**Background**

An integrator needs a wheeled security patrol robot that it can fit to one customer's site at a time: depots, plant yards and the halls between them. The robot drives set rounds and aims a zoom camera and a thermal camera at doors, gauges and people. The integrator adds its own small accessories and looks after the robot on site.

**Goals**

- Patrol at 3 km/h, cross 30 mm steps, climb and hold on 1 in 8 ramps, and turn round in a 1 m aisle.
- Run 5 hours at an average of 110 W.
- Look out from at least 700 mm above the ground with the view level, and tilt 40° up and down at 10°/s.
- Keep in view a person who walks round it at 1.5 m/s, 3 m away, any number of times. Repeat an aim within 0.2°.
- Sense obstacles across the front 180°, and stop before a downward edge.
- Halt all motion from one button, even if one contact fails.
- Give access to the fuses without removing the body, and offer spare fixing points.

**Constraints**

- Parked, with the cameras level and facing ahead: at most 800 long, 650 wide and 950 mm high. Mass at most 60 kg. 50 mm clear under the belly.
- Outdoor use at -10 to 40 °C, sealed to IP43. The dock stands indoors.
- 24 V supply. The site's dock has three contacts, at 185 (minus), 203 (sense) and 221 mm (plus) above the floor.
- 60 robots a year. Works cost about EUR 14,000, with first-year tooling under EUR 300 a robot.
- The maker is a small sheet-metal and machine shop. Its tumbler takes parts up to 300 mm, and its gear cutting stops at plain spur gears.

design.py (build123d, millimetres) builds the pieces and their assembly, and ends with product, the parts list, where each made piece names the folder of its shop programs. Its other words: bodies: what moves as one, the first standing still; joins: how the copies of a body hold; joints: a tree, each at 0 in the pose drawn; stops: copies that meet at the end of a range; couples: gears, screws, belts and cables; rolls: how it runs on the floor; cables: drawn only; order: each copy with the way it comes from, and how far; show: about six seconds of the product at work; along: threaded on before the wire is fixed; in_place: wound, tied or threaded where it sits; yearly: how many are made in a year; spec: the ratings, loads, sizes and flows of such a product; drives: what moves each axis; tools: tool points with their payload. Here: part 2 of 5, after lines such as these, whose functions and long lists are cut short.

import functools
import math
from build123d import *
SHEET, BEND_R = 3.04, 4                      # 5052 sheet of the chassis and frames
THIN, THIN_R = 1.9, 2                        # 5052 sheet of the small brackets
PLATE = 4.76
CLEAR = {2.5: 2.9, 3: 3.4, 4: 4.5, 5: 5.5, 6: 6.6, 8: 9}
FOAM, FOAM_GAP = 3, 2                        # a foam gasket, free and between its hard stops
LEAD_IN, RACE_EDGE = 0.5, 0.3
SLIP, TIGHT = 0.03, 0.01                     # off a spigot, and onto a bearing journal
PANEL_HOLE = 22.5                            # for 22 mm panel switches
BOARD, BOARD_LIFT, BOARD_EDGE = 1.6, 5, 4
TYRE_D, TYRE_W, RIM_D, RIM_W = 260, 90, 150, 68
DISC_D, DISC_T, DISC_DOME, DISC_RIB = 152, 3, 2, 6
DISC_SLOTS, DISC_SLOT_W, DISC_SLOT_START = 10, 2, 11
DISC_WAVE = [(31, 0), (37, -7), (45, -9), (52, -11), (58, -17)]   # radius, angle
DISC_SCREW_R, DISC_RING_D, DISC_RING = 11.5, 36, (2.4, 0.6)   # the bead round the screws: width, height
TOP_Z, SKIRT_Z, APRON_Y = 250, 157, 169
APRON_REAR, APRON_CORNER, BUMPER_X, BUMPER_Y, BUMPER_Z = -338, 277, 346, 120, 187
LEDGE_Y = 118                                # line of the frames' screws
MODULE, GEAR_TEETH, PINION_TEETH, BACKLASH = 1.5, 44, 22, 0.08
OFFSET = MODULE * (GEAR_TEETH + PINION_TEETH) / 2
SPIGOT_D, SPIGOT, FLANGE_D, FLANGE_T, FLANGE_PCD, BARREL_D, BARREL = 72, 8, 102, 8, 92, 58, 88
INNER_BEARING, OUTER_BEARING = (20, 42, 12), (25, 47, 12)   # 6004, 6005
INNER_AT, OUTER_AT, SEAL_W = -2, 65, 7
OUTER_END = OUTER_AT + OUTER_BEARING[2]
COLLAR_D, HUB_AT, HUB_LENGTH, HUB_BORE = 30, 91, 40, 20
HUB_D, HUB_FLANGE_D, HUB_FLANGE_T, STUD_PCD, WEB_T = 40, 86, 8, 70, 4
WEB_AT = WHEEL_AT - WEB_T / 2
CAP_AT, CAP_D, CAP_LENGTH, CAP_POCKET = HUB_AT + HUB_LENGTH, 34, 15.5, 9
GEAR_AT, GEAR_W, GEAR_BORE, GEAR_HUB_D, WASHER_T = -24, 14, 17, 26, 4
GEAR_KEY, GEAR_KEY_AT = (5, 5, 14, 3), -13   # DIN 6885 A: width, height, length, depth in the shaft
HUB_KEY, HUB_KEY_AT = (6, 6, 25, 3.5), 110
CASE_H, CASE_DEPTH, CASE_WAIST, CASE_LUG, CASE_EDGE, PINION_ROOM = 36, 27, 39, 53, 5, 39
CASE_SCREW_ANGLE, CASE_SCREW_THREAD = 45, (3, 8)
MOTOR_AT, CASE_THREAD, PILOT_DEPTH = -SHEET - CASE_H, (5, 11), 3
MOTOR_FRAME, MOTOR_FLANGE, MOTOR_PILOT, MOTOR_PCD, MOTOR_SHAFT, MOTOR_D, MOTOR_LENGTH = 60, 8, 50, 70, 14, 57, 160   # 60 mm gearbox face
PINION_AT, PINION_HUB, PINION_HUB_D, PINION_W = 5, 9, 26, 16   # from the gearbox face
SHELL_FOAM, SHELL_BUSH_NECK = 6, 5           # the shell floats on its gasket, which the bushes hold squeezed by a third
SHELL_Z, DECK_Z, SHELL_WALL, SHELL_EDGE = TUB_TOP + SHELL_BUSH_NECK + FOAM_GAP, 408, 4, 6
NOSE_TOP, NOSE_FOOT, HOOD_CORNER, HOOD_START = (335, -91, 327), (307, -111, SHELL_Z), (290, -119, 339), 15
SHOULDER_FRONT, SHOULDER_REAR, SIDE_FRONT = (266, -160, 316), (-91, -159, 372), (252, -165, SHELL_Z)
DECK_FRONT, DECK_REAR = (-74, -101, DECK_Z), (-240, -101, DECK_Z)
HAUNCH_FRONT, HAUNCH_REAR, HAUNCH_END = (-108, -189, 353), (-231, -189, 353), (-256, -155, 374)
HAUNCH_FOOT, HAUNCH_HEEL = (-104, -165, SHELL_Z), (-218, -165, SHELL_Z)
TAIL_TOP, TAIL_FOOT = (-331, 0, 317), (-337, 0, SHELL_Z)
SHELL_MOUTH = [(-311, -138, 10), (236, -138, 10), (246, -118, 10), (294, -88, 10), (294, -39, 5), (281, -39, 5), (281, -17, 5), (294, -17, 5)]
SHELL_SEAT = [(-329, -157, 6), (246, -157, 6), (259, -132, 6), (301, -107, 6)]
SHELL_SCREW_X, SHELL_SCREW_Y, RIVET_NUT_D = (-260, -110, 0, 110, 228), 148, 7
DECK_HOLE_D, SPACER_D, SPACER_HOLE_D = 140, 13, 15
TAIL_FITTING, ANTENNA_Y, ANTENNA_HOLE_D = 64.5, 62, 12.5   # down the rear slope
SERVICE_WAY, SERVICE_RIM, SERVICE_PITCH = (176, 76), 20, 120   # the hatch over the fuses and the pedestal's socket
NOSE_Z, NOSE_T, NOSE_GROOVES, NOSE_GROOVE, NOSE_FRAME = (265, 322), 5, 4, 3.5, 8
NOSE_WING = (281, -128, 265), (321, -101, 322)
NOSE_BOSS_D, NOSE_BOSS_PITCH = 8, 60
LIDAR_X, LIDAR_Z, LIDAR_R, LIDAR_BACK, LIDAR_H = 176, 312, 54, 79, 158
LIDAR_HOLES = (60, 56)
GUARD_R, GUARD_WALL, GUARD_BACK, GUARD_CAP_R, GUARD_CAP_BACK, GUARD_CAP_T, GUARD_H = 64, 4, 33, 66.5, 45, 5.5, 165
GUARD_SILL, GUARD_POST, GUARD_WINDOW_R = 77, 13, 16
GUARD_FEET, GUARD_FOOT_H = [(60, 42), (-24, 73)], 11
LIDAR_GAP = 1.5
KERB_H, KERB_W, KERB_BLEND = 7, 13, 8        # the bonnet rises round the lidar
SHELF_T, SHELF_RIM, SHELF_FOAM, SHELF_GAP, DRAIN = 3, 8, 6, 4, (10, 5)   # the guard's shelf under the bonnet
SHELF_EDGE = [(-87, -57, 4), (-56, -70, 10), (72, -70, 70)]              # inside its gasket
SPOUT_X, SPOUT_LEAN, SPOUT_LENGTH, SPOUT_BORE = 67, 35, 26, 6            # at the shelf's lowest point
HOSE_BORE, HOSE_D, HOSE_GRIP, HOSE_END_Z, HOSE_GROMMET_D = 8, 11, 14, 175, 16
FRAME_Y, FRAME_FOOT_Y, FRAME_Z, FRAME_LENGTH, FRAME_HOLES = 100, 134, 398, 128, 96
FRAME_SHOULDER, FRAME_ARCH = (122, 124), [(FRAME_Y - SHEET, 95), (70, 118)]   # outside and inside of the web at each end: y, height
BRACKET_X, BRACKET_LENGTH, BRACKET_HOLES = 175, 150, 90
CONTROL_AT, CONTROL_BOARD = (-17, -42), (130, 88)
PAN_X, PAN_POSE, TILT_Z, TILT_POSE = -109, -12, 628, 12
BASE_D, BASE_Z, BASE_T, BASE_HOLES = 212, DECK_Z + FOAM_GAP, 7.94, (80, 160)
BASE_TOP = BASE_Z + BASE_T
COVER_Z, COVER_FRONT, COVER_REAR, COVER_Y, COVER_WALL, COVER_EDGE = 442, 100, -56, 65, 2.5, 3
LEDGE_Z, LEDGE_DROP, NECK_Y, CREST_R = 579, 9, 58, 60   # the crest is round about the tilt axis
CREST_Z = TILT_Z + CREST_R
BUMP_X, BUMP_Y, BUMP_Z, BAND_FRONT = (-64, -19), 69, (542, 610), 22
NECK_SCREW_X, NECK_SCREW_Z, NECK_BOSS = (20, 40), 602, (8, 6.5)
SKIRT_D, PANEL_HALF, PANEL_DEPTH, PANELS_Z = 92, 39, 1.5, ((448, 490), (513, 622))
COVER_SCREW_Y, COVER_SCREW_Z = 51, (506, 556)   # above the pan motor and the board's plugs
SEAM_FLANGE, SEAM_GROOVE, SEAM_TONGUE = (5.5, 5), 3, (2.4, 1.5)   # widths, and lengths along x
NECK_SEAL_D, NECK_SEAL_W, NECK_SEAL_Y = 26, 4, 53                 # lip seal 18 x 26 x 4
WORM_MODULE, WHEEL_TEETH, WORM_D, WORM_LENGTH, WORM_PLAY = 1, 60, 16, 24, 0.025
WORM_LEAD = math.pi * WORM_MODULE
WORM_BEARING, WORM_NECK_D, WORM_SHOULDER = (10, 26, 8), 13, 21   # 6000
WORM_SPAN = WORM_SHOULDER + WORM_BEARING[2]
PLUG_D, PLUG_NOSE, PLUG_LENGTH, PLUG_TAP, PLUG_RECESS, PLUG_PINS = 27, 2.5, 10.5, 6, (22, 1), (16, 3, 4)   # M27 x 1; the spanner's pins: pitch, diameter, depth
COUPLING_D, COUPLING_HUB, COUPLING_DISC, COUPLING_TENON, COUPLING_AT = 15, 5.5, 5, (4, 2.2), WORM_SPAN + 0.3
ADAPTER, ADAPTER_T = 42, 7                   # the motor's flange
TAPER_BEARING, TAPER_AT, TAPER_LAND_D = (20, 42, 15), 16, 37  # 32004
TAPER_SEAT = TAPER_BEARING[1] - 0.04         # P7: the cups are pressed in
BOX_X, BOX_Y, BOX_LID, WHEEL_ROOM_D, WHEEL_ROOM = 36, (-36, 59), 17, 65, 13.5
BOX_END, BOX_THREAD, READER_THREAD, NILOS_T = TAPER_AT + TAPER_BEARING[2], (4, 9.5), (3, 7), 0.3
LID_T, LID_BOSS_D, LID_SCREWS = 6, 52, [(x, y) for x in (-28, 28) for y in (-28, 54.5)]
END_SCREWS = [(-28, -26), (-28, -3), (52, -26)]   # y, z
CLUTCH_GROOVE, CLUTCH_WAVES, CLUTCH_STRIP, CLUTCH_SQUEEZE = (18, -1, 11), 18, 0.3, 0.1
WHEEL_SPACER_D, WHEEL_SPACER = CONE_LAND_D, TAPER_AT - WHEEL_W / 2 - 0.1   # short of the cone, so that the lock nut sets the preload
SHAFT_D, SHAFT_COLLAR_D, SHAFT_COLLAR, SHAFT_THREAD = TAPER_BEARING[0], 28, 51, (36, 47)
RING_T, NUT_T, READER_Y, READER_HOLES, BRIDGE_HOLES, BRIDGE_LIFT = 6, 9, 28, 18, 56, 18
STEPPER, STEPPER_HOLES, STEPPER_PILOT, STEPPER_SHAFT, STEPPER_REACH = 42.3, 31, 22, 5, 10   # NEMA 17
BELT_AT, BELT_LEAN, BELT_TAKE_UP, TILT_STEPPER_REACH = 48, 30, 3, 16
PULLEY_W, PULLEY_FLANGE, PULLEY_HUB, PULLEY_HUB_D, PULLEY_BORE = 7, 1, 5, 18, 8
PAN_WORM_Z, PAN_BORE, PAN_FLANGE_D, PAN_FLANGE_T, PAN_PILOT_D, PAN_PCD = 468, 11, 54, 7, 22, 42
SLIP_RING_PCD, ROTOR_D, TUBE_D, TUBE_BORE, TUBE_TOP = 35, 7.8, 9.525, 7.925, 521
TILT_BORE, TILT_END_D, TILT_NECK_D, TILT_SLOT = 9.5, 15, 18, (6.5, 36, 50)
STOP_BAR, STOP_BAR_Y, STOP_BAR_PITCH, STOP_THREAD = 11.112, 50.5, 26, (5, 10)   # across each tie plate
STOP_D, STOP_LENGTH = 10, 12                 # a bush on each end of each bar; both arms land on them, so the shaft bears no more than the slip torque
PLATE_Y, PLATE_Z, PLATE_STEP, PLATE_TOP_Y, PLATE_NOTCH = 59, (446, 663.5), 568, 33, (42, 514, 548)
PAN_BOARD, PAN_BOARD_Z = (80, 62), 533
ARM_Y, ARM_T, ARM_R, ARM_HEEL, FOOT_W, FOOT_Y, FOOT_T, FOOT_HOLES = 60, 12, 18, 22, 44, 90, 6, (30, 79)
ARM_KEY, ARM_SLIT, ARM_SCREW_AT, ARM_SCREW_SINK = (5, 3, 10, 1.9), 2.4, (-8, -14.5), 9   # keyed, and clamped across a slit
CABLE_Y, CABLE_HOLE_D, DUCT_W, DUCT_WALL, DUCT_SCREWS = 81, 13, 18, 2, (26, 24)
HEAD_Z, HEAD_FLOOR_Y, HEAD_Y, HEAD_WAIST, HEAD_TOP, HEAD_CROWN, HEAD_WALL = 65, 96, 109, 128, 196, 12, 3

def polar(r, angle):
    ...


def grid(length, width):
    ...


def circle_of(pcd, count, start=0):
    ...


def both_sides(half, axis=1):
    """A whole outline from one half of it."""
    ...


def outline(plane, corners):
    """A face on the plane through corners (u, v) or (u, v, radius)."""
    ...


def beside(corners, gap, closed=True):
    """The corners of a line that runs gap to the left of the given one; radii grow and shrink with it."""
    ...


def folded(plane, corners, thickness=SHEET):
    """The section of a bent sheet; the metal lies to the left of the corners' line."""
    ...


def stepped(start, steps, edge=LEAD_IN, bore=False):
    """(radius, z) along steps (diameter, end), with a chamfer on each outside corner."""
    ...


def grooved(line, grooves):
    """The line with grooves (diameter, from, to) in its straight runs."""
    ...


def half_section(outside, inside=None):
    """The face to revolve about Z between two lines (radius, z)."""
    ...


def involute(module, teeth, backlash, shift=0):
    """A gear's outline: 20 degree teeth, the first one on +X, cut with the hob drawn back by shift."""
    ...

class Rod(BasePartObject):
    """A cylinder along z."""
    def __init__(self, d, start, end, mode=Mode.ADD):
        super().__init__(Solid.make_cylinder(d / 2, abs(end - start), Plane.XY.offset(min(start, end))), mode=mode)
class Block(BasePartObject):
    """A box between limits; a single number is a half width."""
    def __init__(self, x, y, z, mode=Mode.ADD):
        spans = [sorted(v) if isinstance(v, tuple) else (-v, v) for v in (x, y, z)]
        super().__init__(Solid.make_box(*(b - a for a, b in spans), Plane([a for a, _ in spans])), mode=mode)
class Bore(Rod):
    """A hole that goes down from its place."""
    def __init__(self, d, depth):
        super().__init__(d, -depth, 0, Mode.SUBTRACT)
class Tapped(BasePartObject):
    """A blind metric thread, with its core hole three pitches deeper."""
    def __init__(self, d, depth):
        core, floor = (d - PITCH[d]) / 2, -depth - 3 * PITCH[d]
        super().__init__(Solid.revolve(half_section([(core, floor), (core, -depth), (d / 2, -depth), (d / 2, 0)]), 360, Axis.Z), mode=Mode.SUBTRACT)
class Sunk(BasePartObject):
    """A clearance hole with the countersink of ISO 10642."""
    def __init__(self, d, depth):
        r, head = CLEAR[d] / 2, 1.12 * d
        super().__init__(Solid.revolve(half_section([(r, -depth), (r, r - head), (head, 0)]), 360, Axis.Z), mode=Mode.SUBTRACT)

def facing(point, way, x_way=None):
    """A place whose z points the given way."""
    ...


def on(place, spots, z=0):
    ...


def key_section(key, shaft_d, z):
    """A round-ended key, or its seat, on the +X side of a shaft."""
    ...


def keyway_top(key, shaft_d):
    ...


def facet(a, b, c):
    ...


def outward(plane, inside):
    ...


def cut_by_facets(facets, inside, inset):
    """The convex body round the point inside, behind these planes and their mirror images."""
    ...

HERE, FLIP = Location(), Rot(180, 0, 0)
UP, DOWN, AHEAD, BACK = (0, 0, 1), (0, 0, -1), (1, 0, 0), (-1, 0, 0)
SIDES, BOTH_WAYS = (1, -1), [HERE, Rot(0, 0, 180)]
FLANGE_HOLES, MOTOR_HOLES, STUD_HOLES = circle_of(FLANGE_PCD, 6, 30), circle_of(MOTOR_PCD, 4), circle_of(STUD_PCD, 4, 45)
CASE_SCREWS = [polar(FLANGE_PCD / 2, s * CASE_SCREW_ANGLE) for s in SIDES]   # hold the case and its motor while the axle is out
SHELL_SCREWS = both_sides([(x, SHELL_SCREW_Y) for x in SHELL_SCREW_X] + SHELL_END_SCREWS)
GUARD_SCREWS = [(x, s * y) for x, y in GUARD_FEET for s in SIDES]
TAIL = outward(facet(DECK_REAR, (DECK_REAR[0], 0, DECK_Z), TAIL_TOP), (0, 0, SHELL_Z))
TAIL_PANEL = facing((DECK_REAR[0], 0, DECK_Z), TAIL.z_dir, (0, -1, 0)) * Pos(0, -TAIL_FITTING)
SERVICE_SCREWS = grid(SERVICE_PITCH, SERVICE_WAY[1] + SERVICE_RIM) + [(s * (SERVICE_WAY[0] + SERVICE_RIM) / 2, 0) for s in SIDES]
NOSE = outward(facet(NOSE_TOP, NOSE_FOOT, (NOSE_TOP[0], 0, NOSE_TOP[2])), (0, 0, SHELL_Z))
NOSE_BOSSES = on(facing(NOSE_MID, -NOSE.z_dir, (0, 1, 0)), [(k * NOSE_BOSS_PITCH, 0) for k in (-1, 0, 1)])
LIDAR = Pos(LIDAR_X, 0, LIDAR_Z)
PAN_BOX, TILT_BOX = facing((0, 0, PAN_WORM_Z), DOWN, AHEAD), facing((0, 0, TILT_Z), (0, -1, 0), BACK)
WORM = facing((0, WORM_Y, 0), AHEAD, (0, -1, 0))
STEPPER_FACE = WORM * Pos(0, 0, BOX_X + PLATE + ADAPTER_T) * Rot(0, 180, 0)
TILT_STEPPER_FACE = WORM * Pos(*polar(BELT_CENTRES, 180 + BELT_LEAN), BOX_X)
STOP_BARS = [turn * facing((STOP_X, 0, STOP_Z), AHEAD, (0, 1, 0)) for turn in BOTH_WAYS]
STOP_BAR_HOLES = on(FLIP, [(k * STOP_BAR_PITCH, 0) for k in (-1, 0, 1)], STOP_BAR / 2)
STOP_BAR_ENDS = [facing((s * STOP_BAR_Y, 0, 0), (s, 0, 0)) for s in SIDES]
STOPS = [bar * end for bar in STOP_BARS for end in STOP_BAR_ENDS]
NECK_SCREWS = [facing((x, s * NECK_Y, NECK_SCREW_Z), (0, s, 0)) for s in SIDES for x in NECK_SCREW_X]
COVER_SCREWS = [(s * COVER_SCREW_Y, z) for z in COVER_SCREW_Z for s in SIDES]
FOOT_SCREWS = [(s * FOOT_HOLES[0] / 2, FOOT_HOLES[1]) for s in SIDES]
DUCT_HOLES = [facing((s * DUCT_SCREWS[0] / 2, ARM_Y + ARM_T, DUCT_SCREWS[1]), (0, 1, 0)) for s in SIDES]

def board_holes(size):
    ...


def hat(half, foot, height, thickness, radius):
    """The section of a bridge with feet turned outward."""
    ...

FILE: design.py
def make_deck_web():  # welded across each end of the deck frame against sway; the electronics and the harness pass under its arch
    haunch, crown = FRAME_ARCH
    with BuildPart() as web:
        extrude(outline(Plane.XY, both_sides([(FRAME_FOOT_Y, 0), (*FRAME_SHOULDER, 10), (FRAME_Y, FRAME_Z - TOP_Z, 4)], 0)), SHEET)
        extrude(outline(Plane.XY, both_sides([(haunch[0], 0), (*haunch, 20), (*crown, 20)], 0)), SHEET, mode=Mode.SUBTRACT)
    return web.part


def make_lidar_bracket():
    height = LIDAR_Z - TOP_Z
    with BuildPart() as bracket:
        extrude(hat(FRAME_Y, FRAME_FOOT_Y, height, SHEET, BEND_R), BRACKET_LENGTH / 2, both=True)
        Block((BRACKET_HOLES / 2 + 12, BRACKET_LENGTH), FRAME_FOOT_Y, (0, 20), Mode.SUBTRACT)
        with Locations((LIDAR_X - BRACKET_X, 0, height)):
            Bore(44, SHEET)
            with Locations(*grid(*LIDAR_HOLES)):
                Bore(CLEAR[5], SHEET)
            with Locations(*GUARD_SCREWS):
                Bore(CLEAR[4], SHEET)
        with Locations(*on(HERE, grid(BRACKET_HOLES, 2 * LEDGE_Y), SHEET)):
            Bore(CLEAR[5], SHEET)
    return bracket.part


def bare_board(size):
    with BuildPart() as board:
        with BuildSketch():
            Rectangle(*size)
            with Locations(*board_holes(size)):
                Circle(1.6, mode=Mode.SUBTRACT)
        extrude(amount=BOARD)
    return board.part


def make_control_board():
    return bare_board(CONTROL_BOARD)


def make_pan_tilt_board():
    return bare_board(PAN_BOARD)


# ---- Wheel drive
HOUSING_OUT = stepped(-SPIGOT, [(SPIGOT_D - SLIP, 0), (FLANGE_D, FLANGE_T), (BARREL_D, BARREL)])
HOUSING_IN = stepped(-SPIGOT, [(INNER_BEARING[1], OUTER_AT), (OUTER_BEARING[1], BARREL)], bore=True)
HOUSING_GROOVE = (49.5, OUTER_END, OUTER_END + 2)   # DIN 472 47
FLANGE_GROOVE = (75, 80.6, 1.5)                     # for O-ring 75 x 2: inside, outside, depth


def make_axle_housing():
    with BuildPart() as housing:
        revolve(half_section(HOUSING_OUT, grooved(HOUSING_IN, [HOUSING_GROOVE])), Axis.Z)
        with BuildSketch():
            Circle(FLANGE_GROOVE[1] / 2)
            Circle(FLANGE_GROOVE[0] / 2, mode=Mode.SUBTRACT)
        extrude(amount=FLANGE_GROOVE[2], mode=Mode.SUBTRACT)
        with Locations(*on(HERE, FLANGE_HOLES, FLANGE_T)):
            Bore(CLEAR[5], FLANGE_T)
    return housing.part


AXLE_STEPS = [(GEAR_BORE - 0.02, INNER_AT + 0.5), (INNER_BEARING[0] + TIGHT, INNER_AT + INNER_BEARING[2]), (23.2, OUTER_AT - 6),
              (OUTER_BEARING[0] + TIGHT, OUTER_END), (COLLAR_D, HUB_AT), (HUB_BORE - 0.02, CAP_AT - 1)]
AXLE_START = GEAR_AT + 0.5
AXLE_GROOVE = (23.9, OUTER_AT - 1.3, OUTER_AT)      # DIN 471 25
AXLE_TAPS = (6, 15), (8, 21)


def make_axle():
    with BuildPart() as axle:
        revolve(half_section(grooved(stepped(AXLE_START, AXLE_STEPS), [AXLE_GROOVE])), Axis.Z)
        extrude(key_section(GEAR_KEY, GEAR_BORE, GEAR_KEY_AT), GEAR_KEY[1], mode=Mode.SUBTRACT)
        extrude(key_section(HUB_KEY, HUB_BORE, HUB_KEY_AT), HUB_KEY[1], mode=Mode.SUBTRACT)
        for place, tap in zip((Pos(0, 0, AXLE_START) * FLIP, Pos(0, 0, AXLE_STEPS[-1][1])), AXLE_TAPS):
            with Locations(place):
                Tapped(*tap)
    return axle.part


GEAR_OUT = stepped(GEAR_AT, [(MODULE * (GEAR_TEETH + 2), GEAR_AT + GEAR_W), (GEAR_HUB_D, INNER_AT)])
GEAR_IN = stepped(GEAR_AT, [(GEAR_BORE, INNER_AT)], bore=True)


def make_axle_gear():
    with BuildPart() as gear:
        revolve(half_section(GEAR_OUT, GEAR_IN), Axis.Z)
        extrude(involute(MODULE, GEAR_TEETH, BACKLASH), -GEAR_AT, both=True, mode=Mode.INTERSECT)
        Block((0, keyway_top(GEAR_KEY, GEAR_BORE)), GEAR_KEY[0] / 2, (GEAR_AT, INNER_AT), Mode.SUBTRACT)
    return gear.part


WASHER_OUT = stepped(0, [(24, WASHER_T)])


def make_gear_washer():
    with BuildPart() as washer:
        revolve(half_section(WASHER_OUT), Axis.Z)
        with Locations((0, 0, WASHER_T)):
            Sunk(6, WASHER_T)
    return washer.part


PINION_OUT = stepped(0, [(PINION_HUB_D, PINION_HUB), (MODULE * (PINION_TEETH + 2), PINION_HUB + PINION_W)])
PINION_IN = stepped(0, [(MOTOR_SHAFT, PINION_HUB + PINION_W)], bore=True)
PINION_SET = facing((-PINION_HUB_D / 2, 0, PINION_HUB / 2), BACK)


def make_pinion():
    length = PINION_HUB + PINION_W
    with BuildPart() as pinion:
        revolve(half_section(PINION_OUT, PINION_IN), Axis.Z)
        extrude(involute(MODULE, PINION_TEETH, BACKLASH), length, mode=Mode.INTERSECT)
        Block((0, keyway_top(GEAR_KEY, MOTOR_SHAFT)), GEAR_KEY[0] / 2, (0, length), Mode.SUBTRACT)
        with Locations(PINION_SET):
            Bore(4, PINION_HUB_D / 2)
    return pinion.part


def case_plan():
    corner = MOTOR_FRAME / math.sqrt(2)
    lugs = [(*polar(CASE_LUG, angle), CASE_EDGE) if angle % 60 else (*polar(CASE_WAIST, angle), 20) for angle in range(180, 60, -30)]
    return outline(Plane.XY, both_sides(lugs + [(*polar(CASE_WAIST + 1, 58), 12), (OFFSET, corner + 1, CASE_EDGE), (OFFSET + corner, 0, CASE_EDGE)]))


def make_gear_case():
    """z = 0 is the gearbox face; the open side lies on the tub's wall, metal on metal, in flange sealant."""
    with BuildPart() as case:
        extrude(case_plan(), CASE_H)
        with Locations((0, 0, CASE_H)):
            Bore(SPIGOT_D, CASE_DEPTH)
            with Locations(*FLANGE_HOLES):
                Tapped(*CASE_THREAD)
            with Locations(*CASE_SCREWS):
                Tapped(*CASE_SCREW_THREAD)
        with Locations((0, 0, CASE_H - LEAD_IN)):
            Cone(SPIGOT_D / 2, SPIGOT_D / 2 + LEAD_IN, LEAD_IN, align=(Align.CENTER, Align.CENTER, Align.MIN), mode=Mode.SUBTRACT)
        with Locations(Pos(OFFSET, 0) * FLIP):
            Bore(PINION_ROOM, CASE_H)
            Bore(MOTOR_PILOT, PILOT_DEPTH)
            with Locations(*MOTOR_HOLES):
                Tapped(*CASE_THREAD)
    return case.part


HUB_OUT = stepped(HUB_AT, [(HUB_D - 0.1, WEB_AT - HUB_FLANGE_T), (HUB_FLANGE_D, WEB_AT), (HUB_D - 0.1, CAP_AT)])   # rim: 4 x M8 on 70, pilot 40
HUB_IN = stepped(HUB_AT, [(HUB_BORE, CAP_AT)], bore=True)


def make_hub():
    with BuildPart() as hub:
        revolve(half_section(HUB_OUT, HUB_IN), Axis.Z)
        Block((0, keyway_top(HUB_KEY, HUB_BORE)), HUB_KEY[0] / 2, (HUB_AT, CAP_AT), Mode.SUBTRACT)
        with Locations(*on(HERE, STUD_HOLES, WEB_AT)):
            Bore(8, HUB_FLANGE_T)
    return hub.part


CAP_OUT = stepped(0, [(CAP_D, CAP_LENGTH)])
CAP_IN = stepped(0, [(CLEAR[8], CAP_LENGTH - CAP_POCKET), (14, CAP_LENGTH)], 0.3, bore=True)
DISC_HOLES, DISC_THREAD = circle_of(2 * DISC_SCREW_R, 4, 15), (3, 8)


def make_axle_cap():
    with BuildPart() as cap:
        revolve(half_section(CAP_OUT, CAP_IN), Axis.Z)
        with Locations(*on(HERE, DISC_HOLES, CAP_LENGTH)):
            Tapped(*DISC_THREAD)
    return cap.part


DISC_FACE = DISC_T + 0.5
DISC_EDGE, DISC_FLAT = DISC_FACE - DISC_DOME, CAP_D / 2 + 15
DISC_PARTING = DISC_EDGE - DISC_T - 0.5
# Its back has a drafted rib that stiffens it, inside the wheel's rim
DISC_BACK = [(DISC_D / 2, DISC_PARTING), (RIM_D / 2 - 1.5, DISC_PARTING), (RIM_D / 2 - 2, DISC_PARTING + 1, 0.8), (RIM_D / 2 - 6, DISC_PARTING + 1, 0.8), (RIM_D / 2 - 6.1, -DISC_RIB),
             (RIM_D / 2 - 7.3, -DISC_RIB), (RIM_D / 2 - 7.4, DISC_PARTING + 1.1, 0.8),
             (DISC_FLAT, 0.7), (CAP_D / 2 + 2, 0.7), (CAP_D / 2, 0), (0, 0)]


def make_hub_disc():
    bead = [((DISC_RING_D - DISC_RING[0]) / 2, DISC_FACE, 1), (DISC_RING_D / 2, DISC_FACE + DISC_RING[1], 1), ((DISC_RING_D + DISC_RING[0]) / 2, DISC_FACE, 1)]
    with BuildPart() as disc:
        revolve(outline(Plane.XZ, [(0, DISC_FACE), *bead, (DISC_FLAT, DISC_FACE, 300), (DISC_D / 2, DISC_EDGE, 2.5), *DISC_BACK]), Axis.Z)
        with BuildSketch(Plane.XY.offset(DISC_FACE)):
            with BuildLine(mode=Mode.PRIVATE) as wave:
                spots = [polar(*p) for p in DISC_WAVE]
                first = ThreePointArc(*spots[:3])
                TangentArc(spots[2], spots[4], tangent=first % 1)
            with PolarLocations(0, DISC_SLOTS, DISC_SLOT_START):
                SlotArc(wave.wire(), DISC_SLOT_W)
        extrude(amount=-10, mode=Mode.SUBTRACT)
        with Locations(*on(HERE, DISC_HOLES, DISC_FACE)):
            Sunk(3, DISC_FACE)
    return disc.part


# ---- Shell, nose panel and lidar guard
SIDE, SHOULDER = facet(SIDE_FRONT, HAUNCH_FOOT, SHOULDER_REAR), facet(DECK_FRONT, SHOULDER_REAR, HOOD_CORNER)
BONNET = facet(NOSE_TOP, (NOSE_TOP[0], 0, NOSE_TOP[2]), (HOOD_START, 0, DECK_Z))
CHEEK, HAUNCH_TOP = facet(NOSE_TOP, HOOD_CORNER, NOSE_FOOT), facet(DECK_FRONT, DECK_REAR, HAUNCH_FRONT)
IN_NOSE = (280, 0, 295)


def under_kerb(depth):
    """A place on the lidar's axis, so deep under the top of the kerb round it, and sloping with the bonnet."""
    plane = outward(BONNET, IN_NOSE).offset(KERB_H - depth)
    return facing(plane.intersect(Axis((LIDAR_X, 0, 0), UP)), plane.z_dir, (plane.z_dir.Z, 0, -plane.z_dir.X))


def kerb():
    """z = 0 is its top; its flank is rounded there, and runs out into the bonnet in a hollow blend."""
    edge = lambda out: beside(both_sides(SHELF_EDGE), -SHELF_RIM - out)
    with BuildPart() as boss:
        extrude(outline(Plane.XY, edge(KERB_W + 3)), -KERB_H - 3)
        chamfer(boss.edges().group_by(Axis.Z)[-1], KERB_W + 2, (KERB_W + 2) * KERB_H / (KERB_W - 1), reference=boss.faces().sort_by(Axis.Z)[-1])
        extrude(outline(Plane.XY.offset(-KERB_H - 0.1), edge(KERB_W + 3)), -2)
        fillet([e for e in boss.edges() if e.bounding_box().size.Z < 0.01 and e.center().Z > -0.01], SHELL_EDGE)
        fillet(boss.faces().filter_by(Plane.XY).sort_by(Axis.Z)[1].inner_wires()[0].edges(), KERB_BLEND)
    return boss.part


@functools.cache
def shell_body(inset):
    """Hull, nose, haunches and kerb as one solid, inset from the skin; its edges are round for the mould."""
    level = [Plane.XY.offset(SHELL_Z), Plane.XY.offset(DECK_Z)]
    hull = [*level, Plane.YZ.offset(NOSE_FOOT[0] - 5), BONNET, SIDE, SHOULDER, HAUNCH_TOP, TAIL, facet(HOOD_CORNER, SHOULDER_FRONT, SIDE_FRONT), facet(TAIL_TOP, TAIL_FOOT, (TAIL_FOOT[0], 1, SHELL_Z))]
    nose = [level[0], BONNET, SHOULDER, CHEEK, NOSE, Plane.YZ.offset(IN_NOSE[0] - 50)]
    haunches = [*level, TAIL, SHOULDER, HAUNCH_TOP, facet(HAUNCH_FOOT, HAUNCH_HEEL, HAUNCH_FRONT), facet(SHOULDER_REAR, HAUNCH_FRONT, HAUNCH_FOOT), facet(HAUNCH_REAR, HAUNCH_HEEL, HAUNCH_END)]
    cores = [cut_by_facets(facets, inside, SHELL_EDGE) for facets, inside in ((hull, (0, 0, 300)), (nose, IN_NOSE), (haunches, (-170, 0, 300)))]
    first, *others = [core.solid().offset_3d([], SHELL_EDGE - inset) for core in cores]
    return first.fuse(*others, under_kerb(0) * Pos(0, 0, -inset) * kerb(), tol=0.001)


def lidar_opening():
    r, y, back = GUARD_CAP_R + LIDAR_GAP, LIDAR_R, LIDAR_X - LIDAR_BACK - 2 * LIDAR_GAP
    step = LIDAR_X - GUARD_CAP_BACK - LIDAR_GAP - 1
    return outline(Plane.XY.offset(LIDAR_Z), both_sides([(back, -y, 4), (step, -y, 4), (step, -r, 4), (LIDAR_X + r, -r, r)]))


def service_opening():
    """The service way as seen from above."""
    x, length = TAIL_PANEL.position.X, SERVICE_WAY[1] * TAIL.z_dir.Z
    return outline(Plane.XY.offset(TAIL_TOP[2]), both_sides([(x - length / 2, -SERVICE_WAY[0] / 2, 6), (x + length / 2, -SERVICE_WAY[0] / 2, 6)]))

def make_shell():
    with BuildPart() as shell:
        add(shell_body(0))
        add(shell_body(SHELL_WALL), mode=Mode.SUBTRACT)
        extrude(outline(Plane.XY.offset(SHELL_Z), both_sides(SHELL_MOUTH)), SHELL_WALL + 1, mode=Mode.SUBTRACT)
        extrude(lidar_opening(), DECK_Z - LIDAR_Z, mode=Mode.SUBTRACT)
        with Locations((PAN_X, 0, DECK_Z)):
            Bore(DECK_HOLE_D, 2 * SHELL_WALL)
        with Locations(*on(HERE, SHELL_SCREWS, SHELL_Z + SHELL_WALL), *on(TAIL_PANEL, SERVICE_SCREWS)):
            Bore(RIVET_NUT_D, SHELL_WALL)
        with Locations(*on(Pos(PAN_X, 0), grid(*BASE_HOLES), DECK_Z)):
            Bore(SPACER_HOLE_D, 2 * SHELL_WALL)
        extrude(service_opening(), DECK_Z - TAIL_TOP[2], mode=Mode.SUBTRACT)
        with Locations(*NOSE_BOSSES):
            Rod(NOSE_BOSS_D + 0.5, 0, SHELL_WALL, Mode.SUBTRACT)
    return shell.part


def make_shell_gasket():  # soft closed-cell EPDM
    with BuildPart() as gasket:
        extrude(outline(Plane.XY, both_sides(SHELL_SEAT)), SHELL_FOAM)
        extrude(outline(Plane.XY, both_sides(SHELL_MOUTH)), SHELL_FOAM, mode=Mode.SUBTRACT)
        with Locations(*on(HERE, SHELL_SCREWS, SHELL_FOAM)):
            Bore(11, SHELL_FOAM)
    return gasket.part


def make_service_hatch():  # carries the stop button, the antenna and the brake release's socket
    with BuildPart() as hatch:
        with BuildSketch():
            RectangleRounded(*(size + 2 * SERVICE_RIM for size in SERVICE_WAY), SERVICE_RIM)
            Circle(PANEL_HOLE / 2, mode=Mode.SUBTRACT)
            with Locations(*((s * ANTENNA_Y, 0) for s in SIDES)):
                Circle(ANTENNA_HOLE_D / 2, mode=Mode.SUBTRACT)
            with Locations(*SERVICE_SCREWS):
                Circle(CLEAR[6] / 2, mode=Mode.SUBTRACT)
        extrude(amount=THIN)
    return hatch.part


def make_hatch_gasket():
    with BuildPart() as gasket:
        with BuildSketch():
            RectangleRounded(*(size + 2 * SERVICE_RIM for size in SERVICE_WAY), SERVICE_RIM)
            RectangleRounded(*SERVICE_WAY, 6, mode=Mode.SUBTRACT)
            with Locations(*SERVICE_SCREWS):
                Circle(5.5, mode=Mode.SUBTRACT)
        extrude(amount=FOAM)
    return gasket.part


def make_nose_panel():
    low, high = NOSE_Z
    end = facet(*NOSE_WING, Vector(NOSE_WING[0]) + CHEEK.z_dir)
    front = (NOSE_TOP[0] + NOSE_T, 0, sum(NOSE_Z) / 2)
    skin = lambda proud: cut_by_facets([NOSE, CHEEK], IN_NOSE, -proud)
    pitch = (high - low) / (NOSE_GROOVES + 1)
    with BuildPart() as grooves:
        with Locations(*((0, 0, low + (k + 1) * pitch) for k in range(NOSE_GROOVES))):
            Block((LIDAR_X, BUMPER_X), APRON_Y, NOSE_GROOVE / 2)
        add(cut_by_facets([end], front, NOSE_FRAME), mode=Mode.INTERSECT)
        add(skin(NOSE_T - NOSE_GROOVE), mode=Mode.SUBTRACT)
    with BuildPart() as panel:
        Block((LIDAR_X, BUMPER_X), APRON_Y, NOSE_Z)
        add(skin(NOSE_T), mode=Mode.INTERSECT)
        add(cut_by_facets([end], front, 0), mode=Mode.INTERSECT)
        add(skin(0), mode=Mode.SUBTRACT)
        add(grooves.part, mode=Mode.SUBTRACT)
        with Locations(*NOSE_BOSSES):
            Rod(NOSE_BOSS_D, -1, SHELL_WALL)
            Rod(4, -3, SHELL_WALL, Mode.SUBTRACT)
    return panel.part


def horseshoe(z, back, r):
    return outline(Plane.XY.offset(z), both_sides([(-back, -r), (r, -r, r)]))


SHELF = under_kerb(SHELL_WALL + SHELF_GAP)
SPOUT = Pos((SHELF * Pos(SPOUT_X, 0)).position) * Rot(0, 180 - SPOUT_LEAN, 0)


def lidar_plan(gap, stretch=1):
    """Round the lidar's foot; stretched, on the bonnet's slope."""
    r = LIDAR_R + gap
    with BuildSketch() as plan:
        Ellipse(r * stretch, r) if stretch > 1 else Circle(r)
        add(outline(Plane.XY, both_sides([(-(LIDAR_BACK + gap) * stretch, 2 - r, 5 + gap), (0, 2 - r)])))
    return plan.sketch


def make_lidar_guard():
    under_cap, post, shelf = GUARD_H - GUARD_CAP_T, GUARD_POST - GUARD_BACK, LIDAR.inverse() * SHELF
    with BuildPart() as guard:
        extrude(horseshoe(0, GUARD_BACK, GUARD_R), under_cap)
        with BuildSketch():
            for x, y in GUARD_SCREWS:
                with Locations((x * 0.93, y * 0.93) if x > 0 else (x, y * 0.93)):
                    SlotCenterToCenter(10, 12, rotation=math.degrees(math.atan2(y, max(x, 0))))
        extrude(amount=GUARD_FOOT_H)
        extrude(outline(Plane.XY, both_sides([(-GUARD_BACK, -LIDAR_R - 1), (post, -LIDAR_R - 1), (post, GUARD_WALL - GUARD_R), (GUARD_R - GUARD_WALL, GUARD_WALL - GUARD_R, GUARD_R - GUARD_WALL)])), under_cap, mode=Mode.SUBTRACT)
        extrude(horseshoe(0, GUARD_BACK, GUARD_R - GUARD_WALL), GUARD_SILL - 15 + KERB_H, mode=Mode.SUBTRACT)
        with Locations(LIDAR.inverse() * SPOUT):
            Rod(HOSE_BORE + 0.2, -2, SPOUT_LENGTH)
        with Locations(shelf):  # rain runs down the shelf and through this slot to the spout and its hose
            Block((LIDAR_R, 2 * LIDAR_R), DRAIN[0] / 2, (0, DRAIN[1]), Mode.SUBTRACT)
        extrude(outline(Plane(shelf), beside(both_sides(SHELF_EDGE), -SHELF_RIM - 1)), -SHELF_T)
        with Locations(LIDAR.inverse() * SPOUT):
            Rod(SPOUT_BORE, -4, SPOUT_LENGTH, Mode.SUBTRACT)
        extrude(lidar_plan(1), GUARD_SILL, mode=Mode.SUBTRACT)
        window = [(post, GUARD_SILL, GUARD_WINDOW_R + 8), (2 * GUARD_R, GUARD_SILL), (2 * GUARD_R, under_cap), (post, under_cap, GUARD_WINDOW_R)]
        extrude(outline(Plane.XZ, window), GUARD_CAP_R, both=True, mode=Mode.SUBTRACT)
        extrude(horseshoe(under_cap, GUARD_CAP_BACK, GUARD_CAP_R), GUARD_CAP_T)
        fillet(guard.edges().group_by(Axis.Z)[-1], 2)
        with Locations(*on(FLIP, GUARD_SCREWS)):  # for M4 inserts
            Bore(5, GUARD_FOOT_H - 2)
    return guard.part


def make_bonnet_gasket():  # between the guard's shelf and the shell
    with BuildPart() as gasket:
        extrude(outline(Plane.XY, beside(both_sides(SHELF_EDGE), -SHELF_RIM)), SHELF_FOAM)
        extrude(outline(Plane.XY, both_sides(SHELF_EDGE)), SHELF_FOAM, mode=Mode.SUBTRACT)
    return gasket.part


def make_lidar_gasket():  # stuck on top of the shelf as a kerb, and tight round the lidar
    stretch = 1 / abs(BONNET.z_dir.Z)
    with BuildPart() as gasket:
        extrude(lidar_plan(4.5, stretch), FOAM)
        extrude(lidar_plan(-0.8, stretch), FOAM, mode=Mode.SUBTRACT)
    return gasket.part


# ---- Pedestal
PAN_HOLES, SLIP_RING_HOLES = circle_of(PAN_PCD, 4, 45), circle_of(SLIP_RING_PCD, 3)


def make_base_plate():
    with BuildPart() as plate:
        revolve(half_section([(BASE_D / 2, 0), (BASE_D / 2, BASE_T - 2), (BASE_D / 2 - 2, BASE_T)], [(PAN_PILOT_D / 2, 0), (PAN_PILOT_D / 2, BASE_T - LEAD_IN), (PAN_PILOT_D / 2 + LEAD_IN, BASE_T)]), Axis.Z)
        with Locations(*on(HERE, grid(*BASE_HOLES), BASE_T)):
            Sunk(6, BASE_T)
        with Locations(*on(FLIP, PAN_HOLES)):
            Sunk(4, BASE_T)
        with Locations(*on(FLIP, SLIP_RING_HOLES)):
            Bore(3, BASE_T)
    return plate.part


SPACER_OUT = stepped(0, [(22, DECK_Z - SHELL_WALL - FRAME_Z), (SPACER_D, BASE_Z - FRAME_Z)])


def make_base_spacer():  # its shoulder holds the shell's deck up against the base gasket
    with BuildPart() as spacer:
        revolve(half_section(SPACER_OUT), Axis.Z)
        Rod(CLEAR[6], 0, BASE_Z - FRAME_Z, Mode.SUBTRACT)
    return spacer.part


def make_base_gasket():
    with BuildPart() as gasket:
        with BuildSketch():
            Circle(BASE_D / 2 - 6)
            Circle(DECK_HOLE_D / 2 + 2, mode=Mode.SUBTRACT)
            with Locations(*grid(*BASE_HOLES)):
                Circle(SPACER_HOLE_D / 2, mode=Mode.SUBTRACT)
        extrude(amount=FOAM)
    return gasket.part


# Both shafts in the gearbox's coordinates; the thread is M20 x 1, for a KMK 4 nut
THREAD_RELIEF = (18.5, -SHAFT_THREAD[0], 2.5 - SHAFT_THREAD[0])
PAN_FOOT = PAN_WORM_Z - BASE_TOP
PAN_SHAFT_OUT = stepped(-SHAFT_THREAD[1], [(SHAFT_D, BOX_END), (SHAFT_COLLAR_D, PAN_FOOT - PAN_FLANGE_T), (PAN_FLANGE_D, PAN_FOOT), (PAN_PILOT_D - SLIP, PAN_FOOT + 5)])
PAN_SHAFT_IN = stepped(-SHAFT_THREAD[1], [(PAN_BORE, PAN_FOOT + 5)], bore=True)
TILT_END, ARM_MIDDLE = ARM_Y + ARM_T, ARM_Y + ARM_T / 2
TILT_SHAFT_OUT = stepped(-TILT_END, [(TILT_END_D - 0.02, -ARM_Y), (TILT_NECK_D, -SHAFT_THREAD[1]), (SHAFT_D, BOX_END), (SHAFT_COLLAR_D, SHAFT_COLLAR), (TILT_NECK_D, ARM_Y), (TILT_END_D - 0.02, TILT_END)])
TILT_SHAFT_IN = stepped(-TILT_END, [(TILT_BORE, TILT_END)], bore=True)


def make_pan_shaft():
    with BuildPart() as shaft:
        revolve(half_section(grooved(PAN_SHAFT_OUT, [THREAD_RELIEF, CLUTCH_GROOVE]), PAN_SHAFT_IN), Axis.Z)
        with Locations(*on(HERE, PAN_HOLES, PAN_FOOT)):
            Bore(4, PAN_FLANGE_T)
    return shaft.part


def make_tilt_shaft():
    width, start, end = TILT_SLOT
    with BuildPart() as shaft:
        revolve(half_section(grooved(TILT_SHAFT_OUT, [THREAD_RELIEF, CLUTCH_GROOVE]), TILT_SHAFT_IN), Axis.Z)
        extrude(key_section((width, 0, end - start, 0), 0, (start + end) / 2), -SHAFT_D, mode=Mode.SUBTRACT)  # the head's cable enters here
        for s in SIDES:
            extrude(key_section(ARM_KEY, TILT_END_D, s * ARM_MIDDLE), ARM_KEY[1], mode=Mode.SUBTRACT)
    return shaft.part


def box_plan(z):
    return outline(Plane.XY.offset(z), [(x, y, 2) for x, y in ((-BOX_X, BOX_Y[0]), (BOX_X, BOX_Y[0]), (BOX_X, BOX_Y[1]), (-BOX_X, BOX_Y[1]))])


READER_SCREWS = [(s * READER_HOLES / 2, READER_Y) for s in SIDES]
BRIDGE_SCREWS = [(s * BRIDGE_HOLES / 2, 0) for s in SIDES]
END_HOLES = {s: [facing((s * BOX_X, y, z), (s, 0, 0)) for y, z in END_SCREWS] for s in SIDES}


def make_worm_housing():
    seat, land, room = TAPER_SEAT / 2, TAPER_LAND_D / 2, WHEEL_ROOM_D / 2
    bore = [(seat + LEAD_IN, -BOX_END), (seat, LEAD_IN - BOX_END), (seat, -TAPER_AT), (land, -TAPER_AT), (land, -WHEEL_ROOM), (room, -WHEEL_ROOM), (room, BOX_LID - LEAD_IN), (room + LEAD_IN, BOX_LID)]
    with BuildPart() as housing:
        extrude(box_plan(-BOX_END), BOX_END + BOX_LID)
        revolve(half_section(bore), Axis.Z, mode=Mode.SUBTRACT)
        add(WORM * Solid.revolve(half_section(stepped(-BOX_X, [(WORM_BEARING[1], BOX_X)], bore=True)), 360, Axis.Z), mode=Mode.SUBTRACT)
        with Locations(*on(HERE, LID_SCREWS, BOX_LID), *END_HOLES[1], *END_HOLES[-1]):
            Tapped(*BOX_THREAD)
        with Locations(*(Pos(x, y, -BOX_END) * FLIP for x, y in READER_SCREWS + BRIDGE_SCREWS)):
            Tapped(*READER_THREAD)
        with Locations(WORM):  # the preload plug's thread
            Rod(PLUG_D, -BOX_X, PLUG_TAP - BOX_X, Mode.SUBTRACT)
    return housing.part


LID_END = BOX_END + SEAL_W


def make_housing_lid():
    seat, land = TAPER_SEAT / 2, TAPER_LAND_D / 2
    with BuildPart() as lid:
        extrude(box_plan(BOX_LID), LID_T)
        revolve(half_section(stepped(WHEEL_ROOM, [(WHEEL_ROOM_D - SLIP, BOX_LID + 1)])), Axis.Z)
        Rod(LID_BOSS_D, BOX_LID, LID_END)
        revolve(half_section([(land, WHEEL_ROOM), (land, TAPER_AT), (seat, TAPER_AT), (seat, LID_END - LEAD_IN), (seat + LEAD_IN, LID_END)]), Axis.Z, mode=Mode.SUBTRACT)
        with Locations(*on(HERE, LID_SCREWS, BOX_LID + LID_T)):
            Sunk(4, LID_T)
    return lid.part


WORM_TIP, WORM_ROOT = WORM_D / 2 + WORM_MODULE, WORM_D / 2 - 1.25 * WORM_MODULE
PULLEY_END = PULLEY_W / 2 + PULLEY_FLANGE + PULLEY_HUB
TILT_SHOULDER = BOX_X - WORM_BEARING[2]      # the tilt worm's rear bearing lies against the rear plate, close to the pulley
PAN_STUB, TILT_STUB = (WORM_SHOULDER, STEPPER_SHAFT, BOX_X - 0.5), (TILT_SHOULDER, PULLEY_BORE, BELT_AT + PULLEY_END)   # the driven end: shoulder, diameter, tip
STUB_FLAT, WORM_JOURNAL = (0.5, 5.7), (WORM_BEARING[0] + TIGHT, COUPLING_AT - WORM_SHOULDER)   # depth and length; diameter and length


def worm_line(stub):
    (shoulder, d, end), (journal, length) = stub, WORM_JOURNAL
    return stepped(-COUPLING_AT, [(journal, -WORM_SHOULDER), (WORM_NECK_D, -WORM_LENGTH / 2), (2 * WORM_TIP, WORM_LENGTH / 2), (WORM_NECK_D, shoulder), (journal, shoulder + length), (d - 0.01, end)])


def worm_gap(r):
    """The width of the worm's groove at a radius."""
    return WORM_LEAD / 2 + WORM_PLAY + 2 * (r - WORM_D / 2) * math.tan(math.radians(20))


def worm(stub):  # single start, right hand
    (_, d, end), out = stub, WORM_TIP + 0.3
    groove = outline(Plane.XZ, [(r, s * worm_gap(r) / 2) for r, s in ((WORM_ROOT, -1), (out, -1), (out, 1), (WORM_ROOT, 1))])
    turn = Solid.sweep(groove, Wire([Edge.make_helix(WORM_LEAD, WORM_LEAD, WORM_D / 2)]), is_frenet=True)
    turns = math.ceil(WORM_LENGTH / 2 / WORM_LEAD) + 1
    with BuildPart() as shaft:
        revolve(half_section(worm_line(stub)), Axis.Z)
        for k in range(-turns, turns):
            add(Pos(0, 0, k * WORM_LEAD) * turn, mode=Mode.SUBTRACT)
        Block(d, (d / 2 - STUB_FLAT[0], d), (end - STUB_FLAT[1], end), Mode.SUBTRACT)
    return shaft.part


def make_worm():
    return worm(PAN_STUB)


def make_tilt_worm():
    return worm(TILT_STUB)


PLUG_OUT = stepped(0, [(WORM_BEARING[1] - 0.5, PLUG_NOSE), (PLUG_D, PLUG_LENGTH)])


def make_preload_plug():  # screwed up to the bearing's outer ring until the worm has no end float, and set in threadlocker
    pitch, d, depth = PLUG_PINS
    with BuildPart() as plug:
        revolve(half_section(PLUG_OUT), Axis.Z)
        with Locations(FLIP):
            Bore(*PLUG_RECESS)
        with Locations(*on(HERE, circle_of(pitch, 2), PLUG_LENGTH)):
            Bore(d, depth)
    return plug.part


ADAPTER_END, ADAPTER_SPIGOT_D = ADAPTER_T + PLATE + BOX_X - WORM_SPAN, WORM_BEARING[1] - SLIP


def make_motor_flange():  # centres the stepper in the worm's bore, and backs the bearing there; z = 0 is the motor's face
    with BuildPart() as flange:
        with BuildSketch():
            RectangleRounded(ADAPTER, ADAPTER, 4)
        extrude(amount=ADAPTER_T)
        revolve(half_section(stepped(0, [(ADAPTER_SPIGOT_D, ADAPTER_END)])), Axis.Z)
        revolve(half_section([(STEPPER_PILOT / 2 + LEAD_IN, 0), (STEPPER_PILOT / 2, LEAD_IN), (STEPPER_PILOT / 2, ADAPTER_END)]), Axis.Z, mode=Mode.SUBTRACT)
        with Locations(*on(HERE, grid(STEPPER_HOLES, STEPPER_HOLES), ADAPTER_T)):
            Bore(CLEAR[3], ADAPTER_T)
    return flange.part


WHEEL_SPACER_OUT, WHEEL_SPACER_IN = stepped(0, [(WHEEL_SPACER_D, WHEEL_SPACER)]), stepped(0, [(SHAFT_D + 0.1, WHEEL_SPACER)], bore=True)


def make_wheel_spacer():  # holds the worm wheel's throat in line with the worm
    with BuildPart() as spacer:
        revolve(half_section(WHEEL_SPACER_OUT, WHEEL_SPACER_IN), Axis.Z)
    return spacer.part


def make_stop_bar():
    with BuildPart() as bar:
        Block(STOP_BAR_Y, STOP_BAR / 2, STOP_BAR / 2)
        with Locations(*STOP_BAR_HOLES):
            Bore(4, STOP_BAR)
        with Locations(*STOP_BAR_ENDS):
            Tapped(*STOP_THREAD)
    return bar.part


def tie_plate(side, notch=()):
    """Ties the two gearboxes together, and carries a motor and a stop bar; side 1 is the front."""
    inner = Plane.YZ.offset(side * BOX_X)
    flank = [(PLATE_Y, PLATE_Z[0], 2), *notch, (PLATE_Y, PLATE_STEP, 4), (PLATE_TOP_Y, PLATE_STEP, 4), (PLATE_TOP_Y, PLATE_Z[1], 2)]
    driven, idle = (PAN_BOX, TILT_BOX)[::side]
    with BuildPart() as plate:
        extrude(outline(inner, both_sides(flank, 0)), side * PLATE)
        with Locations(*(driven * p for p in END_HOLES[1]), *(idle * p for p in END_HOLES[-1])):
            Rod(CLEAR[4], 0, PLATE, Mode.SUBTRACT)
        with Locations(idle * WORM * Pos(0, 0, -BOX_X)):
            Bore(PLUG_D + 1, PLATE)
        with Locations(*(STOP_BARS[SIDES.index(side)] * hole * Pos(0, 0, PLATE) for hole in STOP_BAR_HOLES)):
            Sunk(4, PLATE)
        with Locations(*on(inner.location, COVER_SCREWS)):
            Rod(3, 0, side * PLATE, Mode.SUBTRACT)
    return plate.part


def make_front_plate():
    inner, (notch_y, low, high) = Plane.YZ.offset(BOX_X), PLATE_NOTCH
    with BuildPart() as plate:
        add(tie_plate(1, [(PLATE_Y, low, 3), (notch_y, low, 5), (notch_y, high, 5), (PLATE_Y, high, 3)]))
        with Locations(PAN_BOX * STEPPER_FACE * Pos(0, 0, ADAPTER_T + PLATE)):
            Bore(WORM_BEARING[1] + 0.3, PLATE)
            with Locations(*grid(STEPPER_HOLES, STEPPER_HOLES)):
                Sunk(3, PLATE)
        extrude(outline(inner, both_sides([(16, COVER_SCREW_Z[0] + 6, 6), (16, COVER_SCREW_Z[1] + 6, 6)], 0)), PLATE, mode=Mode.SUBTRACT)
        with Locations(*on(inner.location * Pos(0, PAN_BOARD_Z), board_holes(PAN_BOARD))):
            Rod(3, 0, PLATE, Mode.SUBTRACT)
    return plate.part


def make_rear_plate():
    with BuildPart() as plate:
        add(tie_plate(-1))
        with Locations(TILT_BOX * WORM):
            Rod(PLUG_RECESS[0], BOX_X, BOX_X + PLATE, Mode.SUBTRACT)  # bears on the outer ring only
        with BuildSketch(Plane(TILT_BOX * TILT_STEPPER_FACE)):  # the motor slides down these to tighten the belt
            SlotCenterToCenter(BELT_TAKE_UP, STEPPER_PILOT + 0.3)
            with Locations(*grid(STEPPER_HOLES, STEPPER_HOLES)):
                SlotCenterToCenter(BELT_TAKE_UP, CLEAR[3])
        extrude(amount=PLATE, mode=Mode.SUBTRACT)
    return plate.part


def make_cable_tube():  # turns the slip ring's rotor with the pedestal
    with BuildPart() as tube:
        with BuildSketch():
            Circle(TUBE_D / 2)
            Circle(TUBE_BORE / 2, mode=Mode.SUBTRACT)
        extrude(amount=TUBE_TOP - BASE_Z - 1)
    return tube.part


def make_tube_bridge():
    with BuildPart() as bridge:
        with BuildSketch():
            RectangleRounded(BRIDGE_HOLES + 10, 18, 4)
            Circle(TUBE_D / 2 + 0.1, mode=Mode.SUBTRACT)
            with Locations(*BRIDGE_SCREWS):
                Circle(CLEAR[3] / 2, mode=Mode.SUBTRACT)
        extrude(amount=SHEET)
    return bridge.part


COVER_LEAN = math.tan(math.atan2(COVER_FRONT, TILT_Z - COVER_Z) - math.asin(CREST_R / math.hypot(COVER_FRONT, TILT_Z - COVER_Z)))   # tangent to the crest
COVER_FACE = Plane((COVER_FRONT, 0, COVER_Z), x_dir=(0, 1, 0), z_dir=(1, 0, COVER_LEAN))
LEDGES = [Plane((0, s * NECK_Y, LEDGE_Z), z_dir=(0, s * LEDGE_DROP, COVER_Y - NECK_Y)) for s in SIDES]


@functools.cache
def pedestal_body(wall):
    """The pedestal's skin, or with a wall the room in it."""
    front = lambda z: COVER_FRONT - COVER_LEAN * (z - COVER_Z) - (wall + PANEL_DEPTH if wall else 0)
    low, crest = COVER_Z + wall, CREST_Z - wall
    with BuildPart() as trunk:
        extrude(outline(Plane.XZ, [(COVER_REAR + wall, low), (front(low), low), (front(LEDGE_Z - wall), LEDGE_Z - wall), (COVER_REAR + wall, LEDGE_Z - wall)]), COVER_Y - wall, both=True)
        chamfer([e for e in trunk.edges() if e.bounding_box().size.Z > 1], COVER_EDGE - wall / 2)
        if not wall:
            band = [(BUMP_X[1] - COVER_EDGE, -BUMP_Y), (BAND_FRONT, -COVER_Y)]
            extrude(outline(Plane.XY.offset(BUMP_Z[0]), both_sides(band)), LEDGE_Z - BUMP_Z[0])
        for ledge in LEDGES:
            split(bisect_by=ledge.offset(-wall), keep=Keep.BOTTOM)
    with BuildPart() as neck:
        foot = LEDGE_Z - 10
        extrude(outline(Plane.XZ, [(wall - CREST_R, foot), (front(foot), foot), (front(crest), crest, CREST_R - wall - (PANEL_DEPTH + 0.5 if wall else 0)), (wall - CREST_R, crest, CREST_R - wall)]), NECK_Y - wall, both=True)
        chamfer([e for e in neck.edges() if e.bounding_box().size.Y < 1 and e.center().Z > foot + 1], COVER_EDGE - wall / 2)
    with BuildPart() as bump:
        Block((BUMP_X[0] + wall, BUMP_X[1] - wall), BUMP_Y - wall, (BUMP_Z[0] + wall, BUMP_Z[1] - wall))
        chamfer(bump.edges(), COVER_EDGE - wall / 2)
    with BuildPart() as body:
        add([trunk.part, neck.part, bump.part])
        Rod(SKIRT_D - 2 * wall, BASE_TOP + 1 - wall, COVER_Z + 2 * COVER_WALL)
    return body.part


SEAM_LINE = both_sides([(COVER_Y, COVER_Z + 1), (COVER_Y, LEDGE_Z - LEDGE_DROP), (NECK_Y, LEDGE_Z), (NECK_Y, CREST_Z - COVER_EDGE - 1), (NECK_Y - COVER_EDGE - 1, CREST_Z)], 0)
SEAM_DEPTH = SEAM_TONGUE[1] + FOAM_GAP


def seam_strip(plane, width):
    """A strip along the middle of the covers' joint, up one side, over the crest and down the other; the floor is left to drain."""
    return folded(plane, beside(SEAM_LINE, (SEAM_FLANGE[0] - width) / 2, closed=False), width)


def pedestal_cover(side):
    seat = side * (BOX_X + PLATE)
    with BuildPart() as bosses:
        with Locations(*on(Plane.YZ.location, COVER_SCREWS)):
            Rod(10, seat, side * COVER_FRONT)
        add(pedestal_body(COVER_WALL / 2), mode=Mode.INTERSECT)
    with BuildPart() as cover:
        add(pedestal_body(0))
        add(pedestal_body(COVER_WALL), mode=Mode.SUBTRACT)
        Rod(SKIRT_D, COVER_Z, COVER_Z + COVER_WALL)  # the floor closes round the pan gearbox's lid
        Rod(LID_BOSS_D + 0.6, COVER_Z, COVER_Z + COVER_WALL, Mode.SUBTRACT)
        extrude(folded(Plane.YZ, beside(SEAM_LINE, 1, closed=False), SEAM_FLANGE[0] - 1), SEAM_FLANGE[1], both=True)
        with Locations(TILT_BOX, TILT_BOX * FLIP):  # round the tilt shaft's lip seals
            Rod(NECK_SEAL_D + 6, NECK_SEAL_Y - 1, NECK_Y - 1)
        split(bisect_by=Plane.YZ, keep=Keep.TOP if side > 0 else Keep.BOTTOM)
        if side > 0:  # the rear cover's tongue presses the gaskets in the front cover's groove
            extrude(seam_strip(Plane.YZ, SEAM_GROOVE), SEAM_DEPTH, mode=Mode.SUBTRACT)
        else:
            extrude(seam_strip(Plane.YZ, SEAM_TONGUE[0]), SEAM_TONGUE[1])
            Block((0, SEAM_DEPTH), COVER_Y, (COVER_Z, COVER_Z + 1.3), Mode.SUBTRACT)
        add(bosses.part)
        with Locations(*on(Plane.YZ.location, COVER_SCREWS)):
            Rod(CLEAR[3], seat, side * COVER_FRONT, Mode.SUBTRACT)
            Rod(6.4, seat + side * 3, side * COVER_FRONT, Mode.SUBTRACT)
        with Locations(TILT_BOX, TILT_BOX * FLIP):
            Rod(TILT_NECK_D + 2, 0, COVER_Y, Mode.SUBTRACT)
            Rod(NECK_SEAL_D - 0.2, NECK_SEAL_Y, NECK_SEAL_Y + NECK_SEAL_W, Mode.SUBTRACT)
        with Locations(*STOPS):
            Rod(STOP_D + 0.6, 0, STOP_LENGTH, Mode.SUBTRACT)
        if side > 0:
            with Locations(*NECK_SCREWS):  # blind holes for M3 inserts; their screws blank the threads for an accessory
                Rod(NECK_BOSS[0], -NECK_BOSS[1], -1)
                Bore(4, NECK_BOSS[1] - 1.2)
            for low, high in PANELS_Z:
                panel = [(s * PANEL_HALF, z - COVER_Z, 6) for s, z in ((-1, low), (1, low), (1, high), (-1, high))]
                extrude(outline(COVER_FACE, panel), -PANEL_DEPTH, mode=Mode.SUBTRACT)
    return cover.part


def make_front_cover():
    return pedestal_cover(1)


def make_rear_cover():
    return pedestal_cover(-1)


def seam_gasket(y, z):
    """The length of the covers' gasket between these limits."""
    with BuildPart() as gasket:
        extrude(seam_strip(Plane.XY, SEAM_GROOVE), FOAM)
        Block(y, z, (0, FOAM), Mode.INTERSECT)
    return gasket.part


def make_crest_gasket():  # from one lip seal over the crest to the other
    return seam_gasket(COVER_Y, (TILT_Z + NECK_SEAL_D / 2 - 0.5, CREST_Z))


def make_flank_gasket():  # from a lip seal down to the floor
    return seam_gasket((0, COVER_Y), (COVER_Z, TILT_Z - NECK_SEAL_D / 2 + 0.5))


# ---- Head
ARM_OUTLINE = both_sides([(FOOT_W / 2, HEAD_Z), (FOOT_W / 2, HEAD_Z - FOOT_T - 6), (ARM_R, HEAD_Z - FOOT_T - 14, 10), (ARM_R, -ARM_HEEL, ARM_R)], 0)
ARM_SCREW = facing((ARM_SCREW_AT[0], ARM_MIDDLE, ARM_SCREW_AT[1]), BACK)


def tilt_arm(ducted):
    under = HEAD_Z - FOOT_T
    with BuildPart() as arm:
        extrude(outline(Plane.XZ.offset(-ARM_Y), ARM_OUTLINE), -ARM_T)
        Block(FOOT_W / 2, (ARM_Y, FOOT_Y), (under, HEAD_Z))
        add(facing((0, 0, 0), (0, 1, 0)) * Solid.revolve(half_section(stepped(ARM_Y, [(TILT_END_D, TILT_END)], bore=True)), 360, Axis.Z), mode=Mode.SUBTRACT)
        Block(ARM_KEY[0] / 2, (ARM_Y, TILT_END), (0, keyway_top(ARM_KEY, TILT_END_D)), Mode.SUBTRACT)
        Block(ARM_SLIT / 2, (ARM_Y, TILT_END), (-ARM_HEEL, 0), Mode.SUBTRACT)
        with Locations(ARM_SCREW):
            Rod(ARM_SCREW_SINK, 0, ARM_R, Mode.SUBTRACT)
            Bore(CLEAR[5], -ARM_SCREW_AT[0])
            Bore(5, 2 * ARM_R)
        with Locations(*on(HERE, FOOT_SCREWS, HEAD_Z)):
            Bore(CLEAR[5], FOOT_T)
        if ducted:
            with Locations((0, CABLE_Y, HEAD_Z)):
                Bore(CABLE_HOLE_D, FOOT_T)
            with Locations(*DUCT_HOLES):
                Bore(3, ARM_T)
    return arm.part


def make_left_arm():
    return tilt_arm(True)


def make_right_arm():
    return tilt_arm(False)

def make_cable_duct():  # covers the lead from the shaft's end to its plug under the head
    top, back = HEAD_Z - FOOT_T - 0.3, TILT_END
    side = lambda wall: [(back, wall - 12), (FOOT_Y - wall, wall - 12, 14 - wall), (FOOT_Y - wall, top), (back, top)]
    with BuildPart() as duct:
        extrude(outline(Plane.XZ.offset(-back), both_sides([(ARM_R - 1, DUCT_SCREWS[1] + 6, 4), (ARM_R - 1, 1 - ARM_R, ARM_R - 1)], 0)), -DUCT_WALL)
        extrude(outline(Plane.YZ, side(0)), DUCT_W / 2, both=True)
        extrude(outline(Plane.YZ, side(DUCT_WALL)), DUCT_W / 2 - DUCT_WALL, both=True, mode=Mode.SUBTRACT)
        with Locations(*DUCT_HOLES):
            Rod(CLEAR[3], 0, DUCT_WALL, Mode.SUBTRACT)
    return duct.part
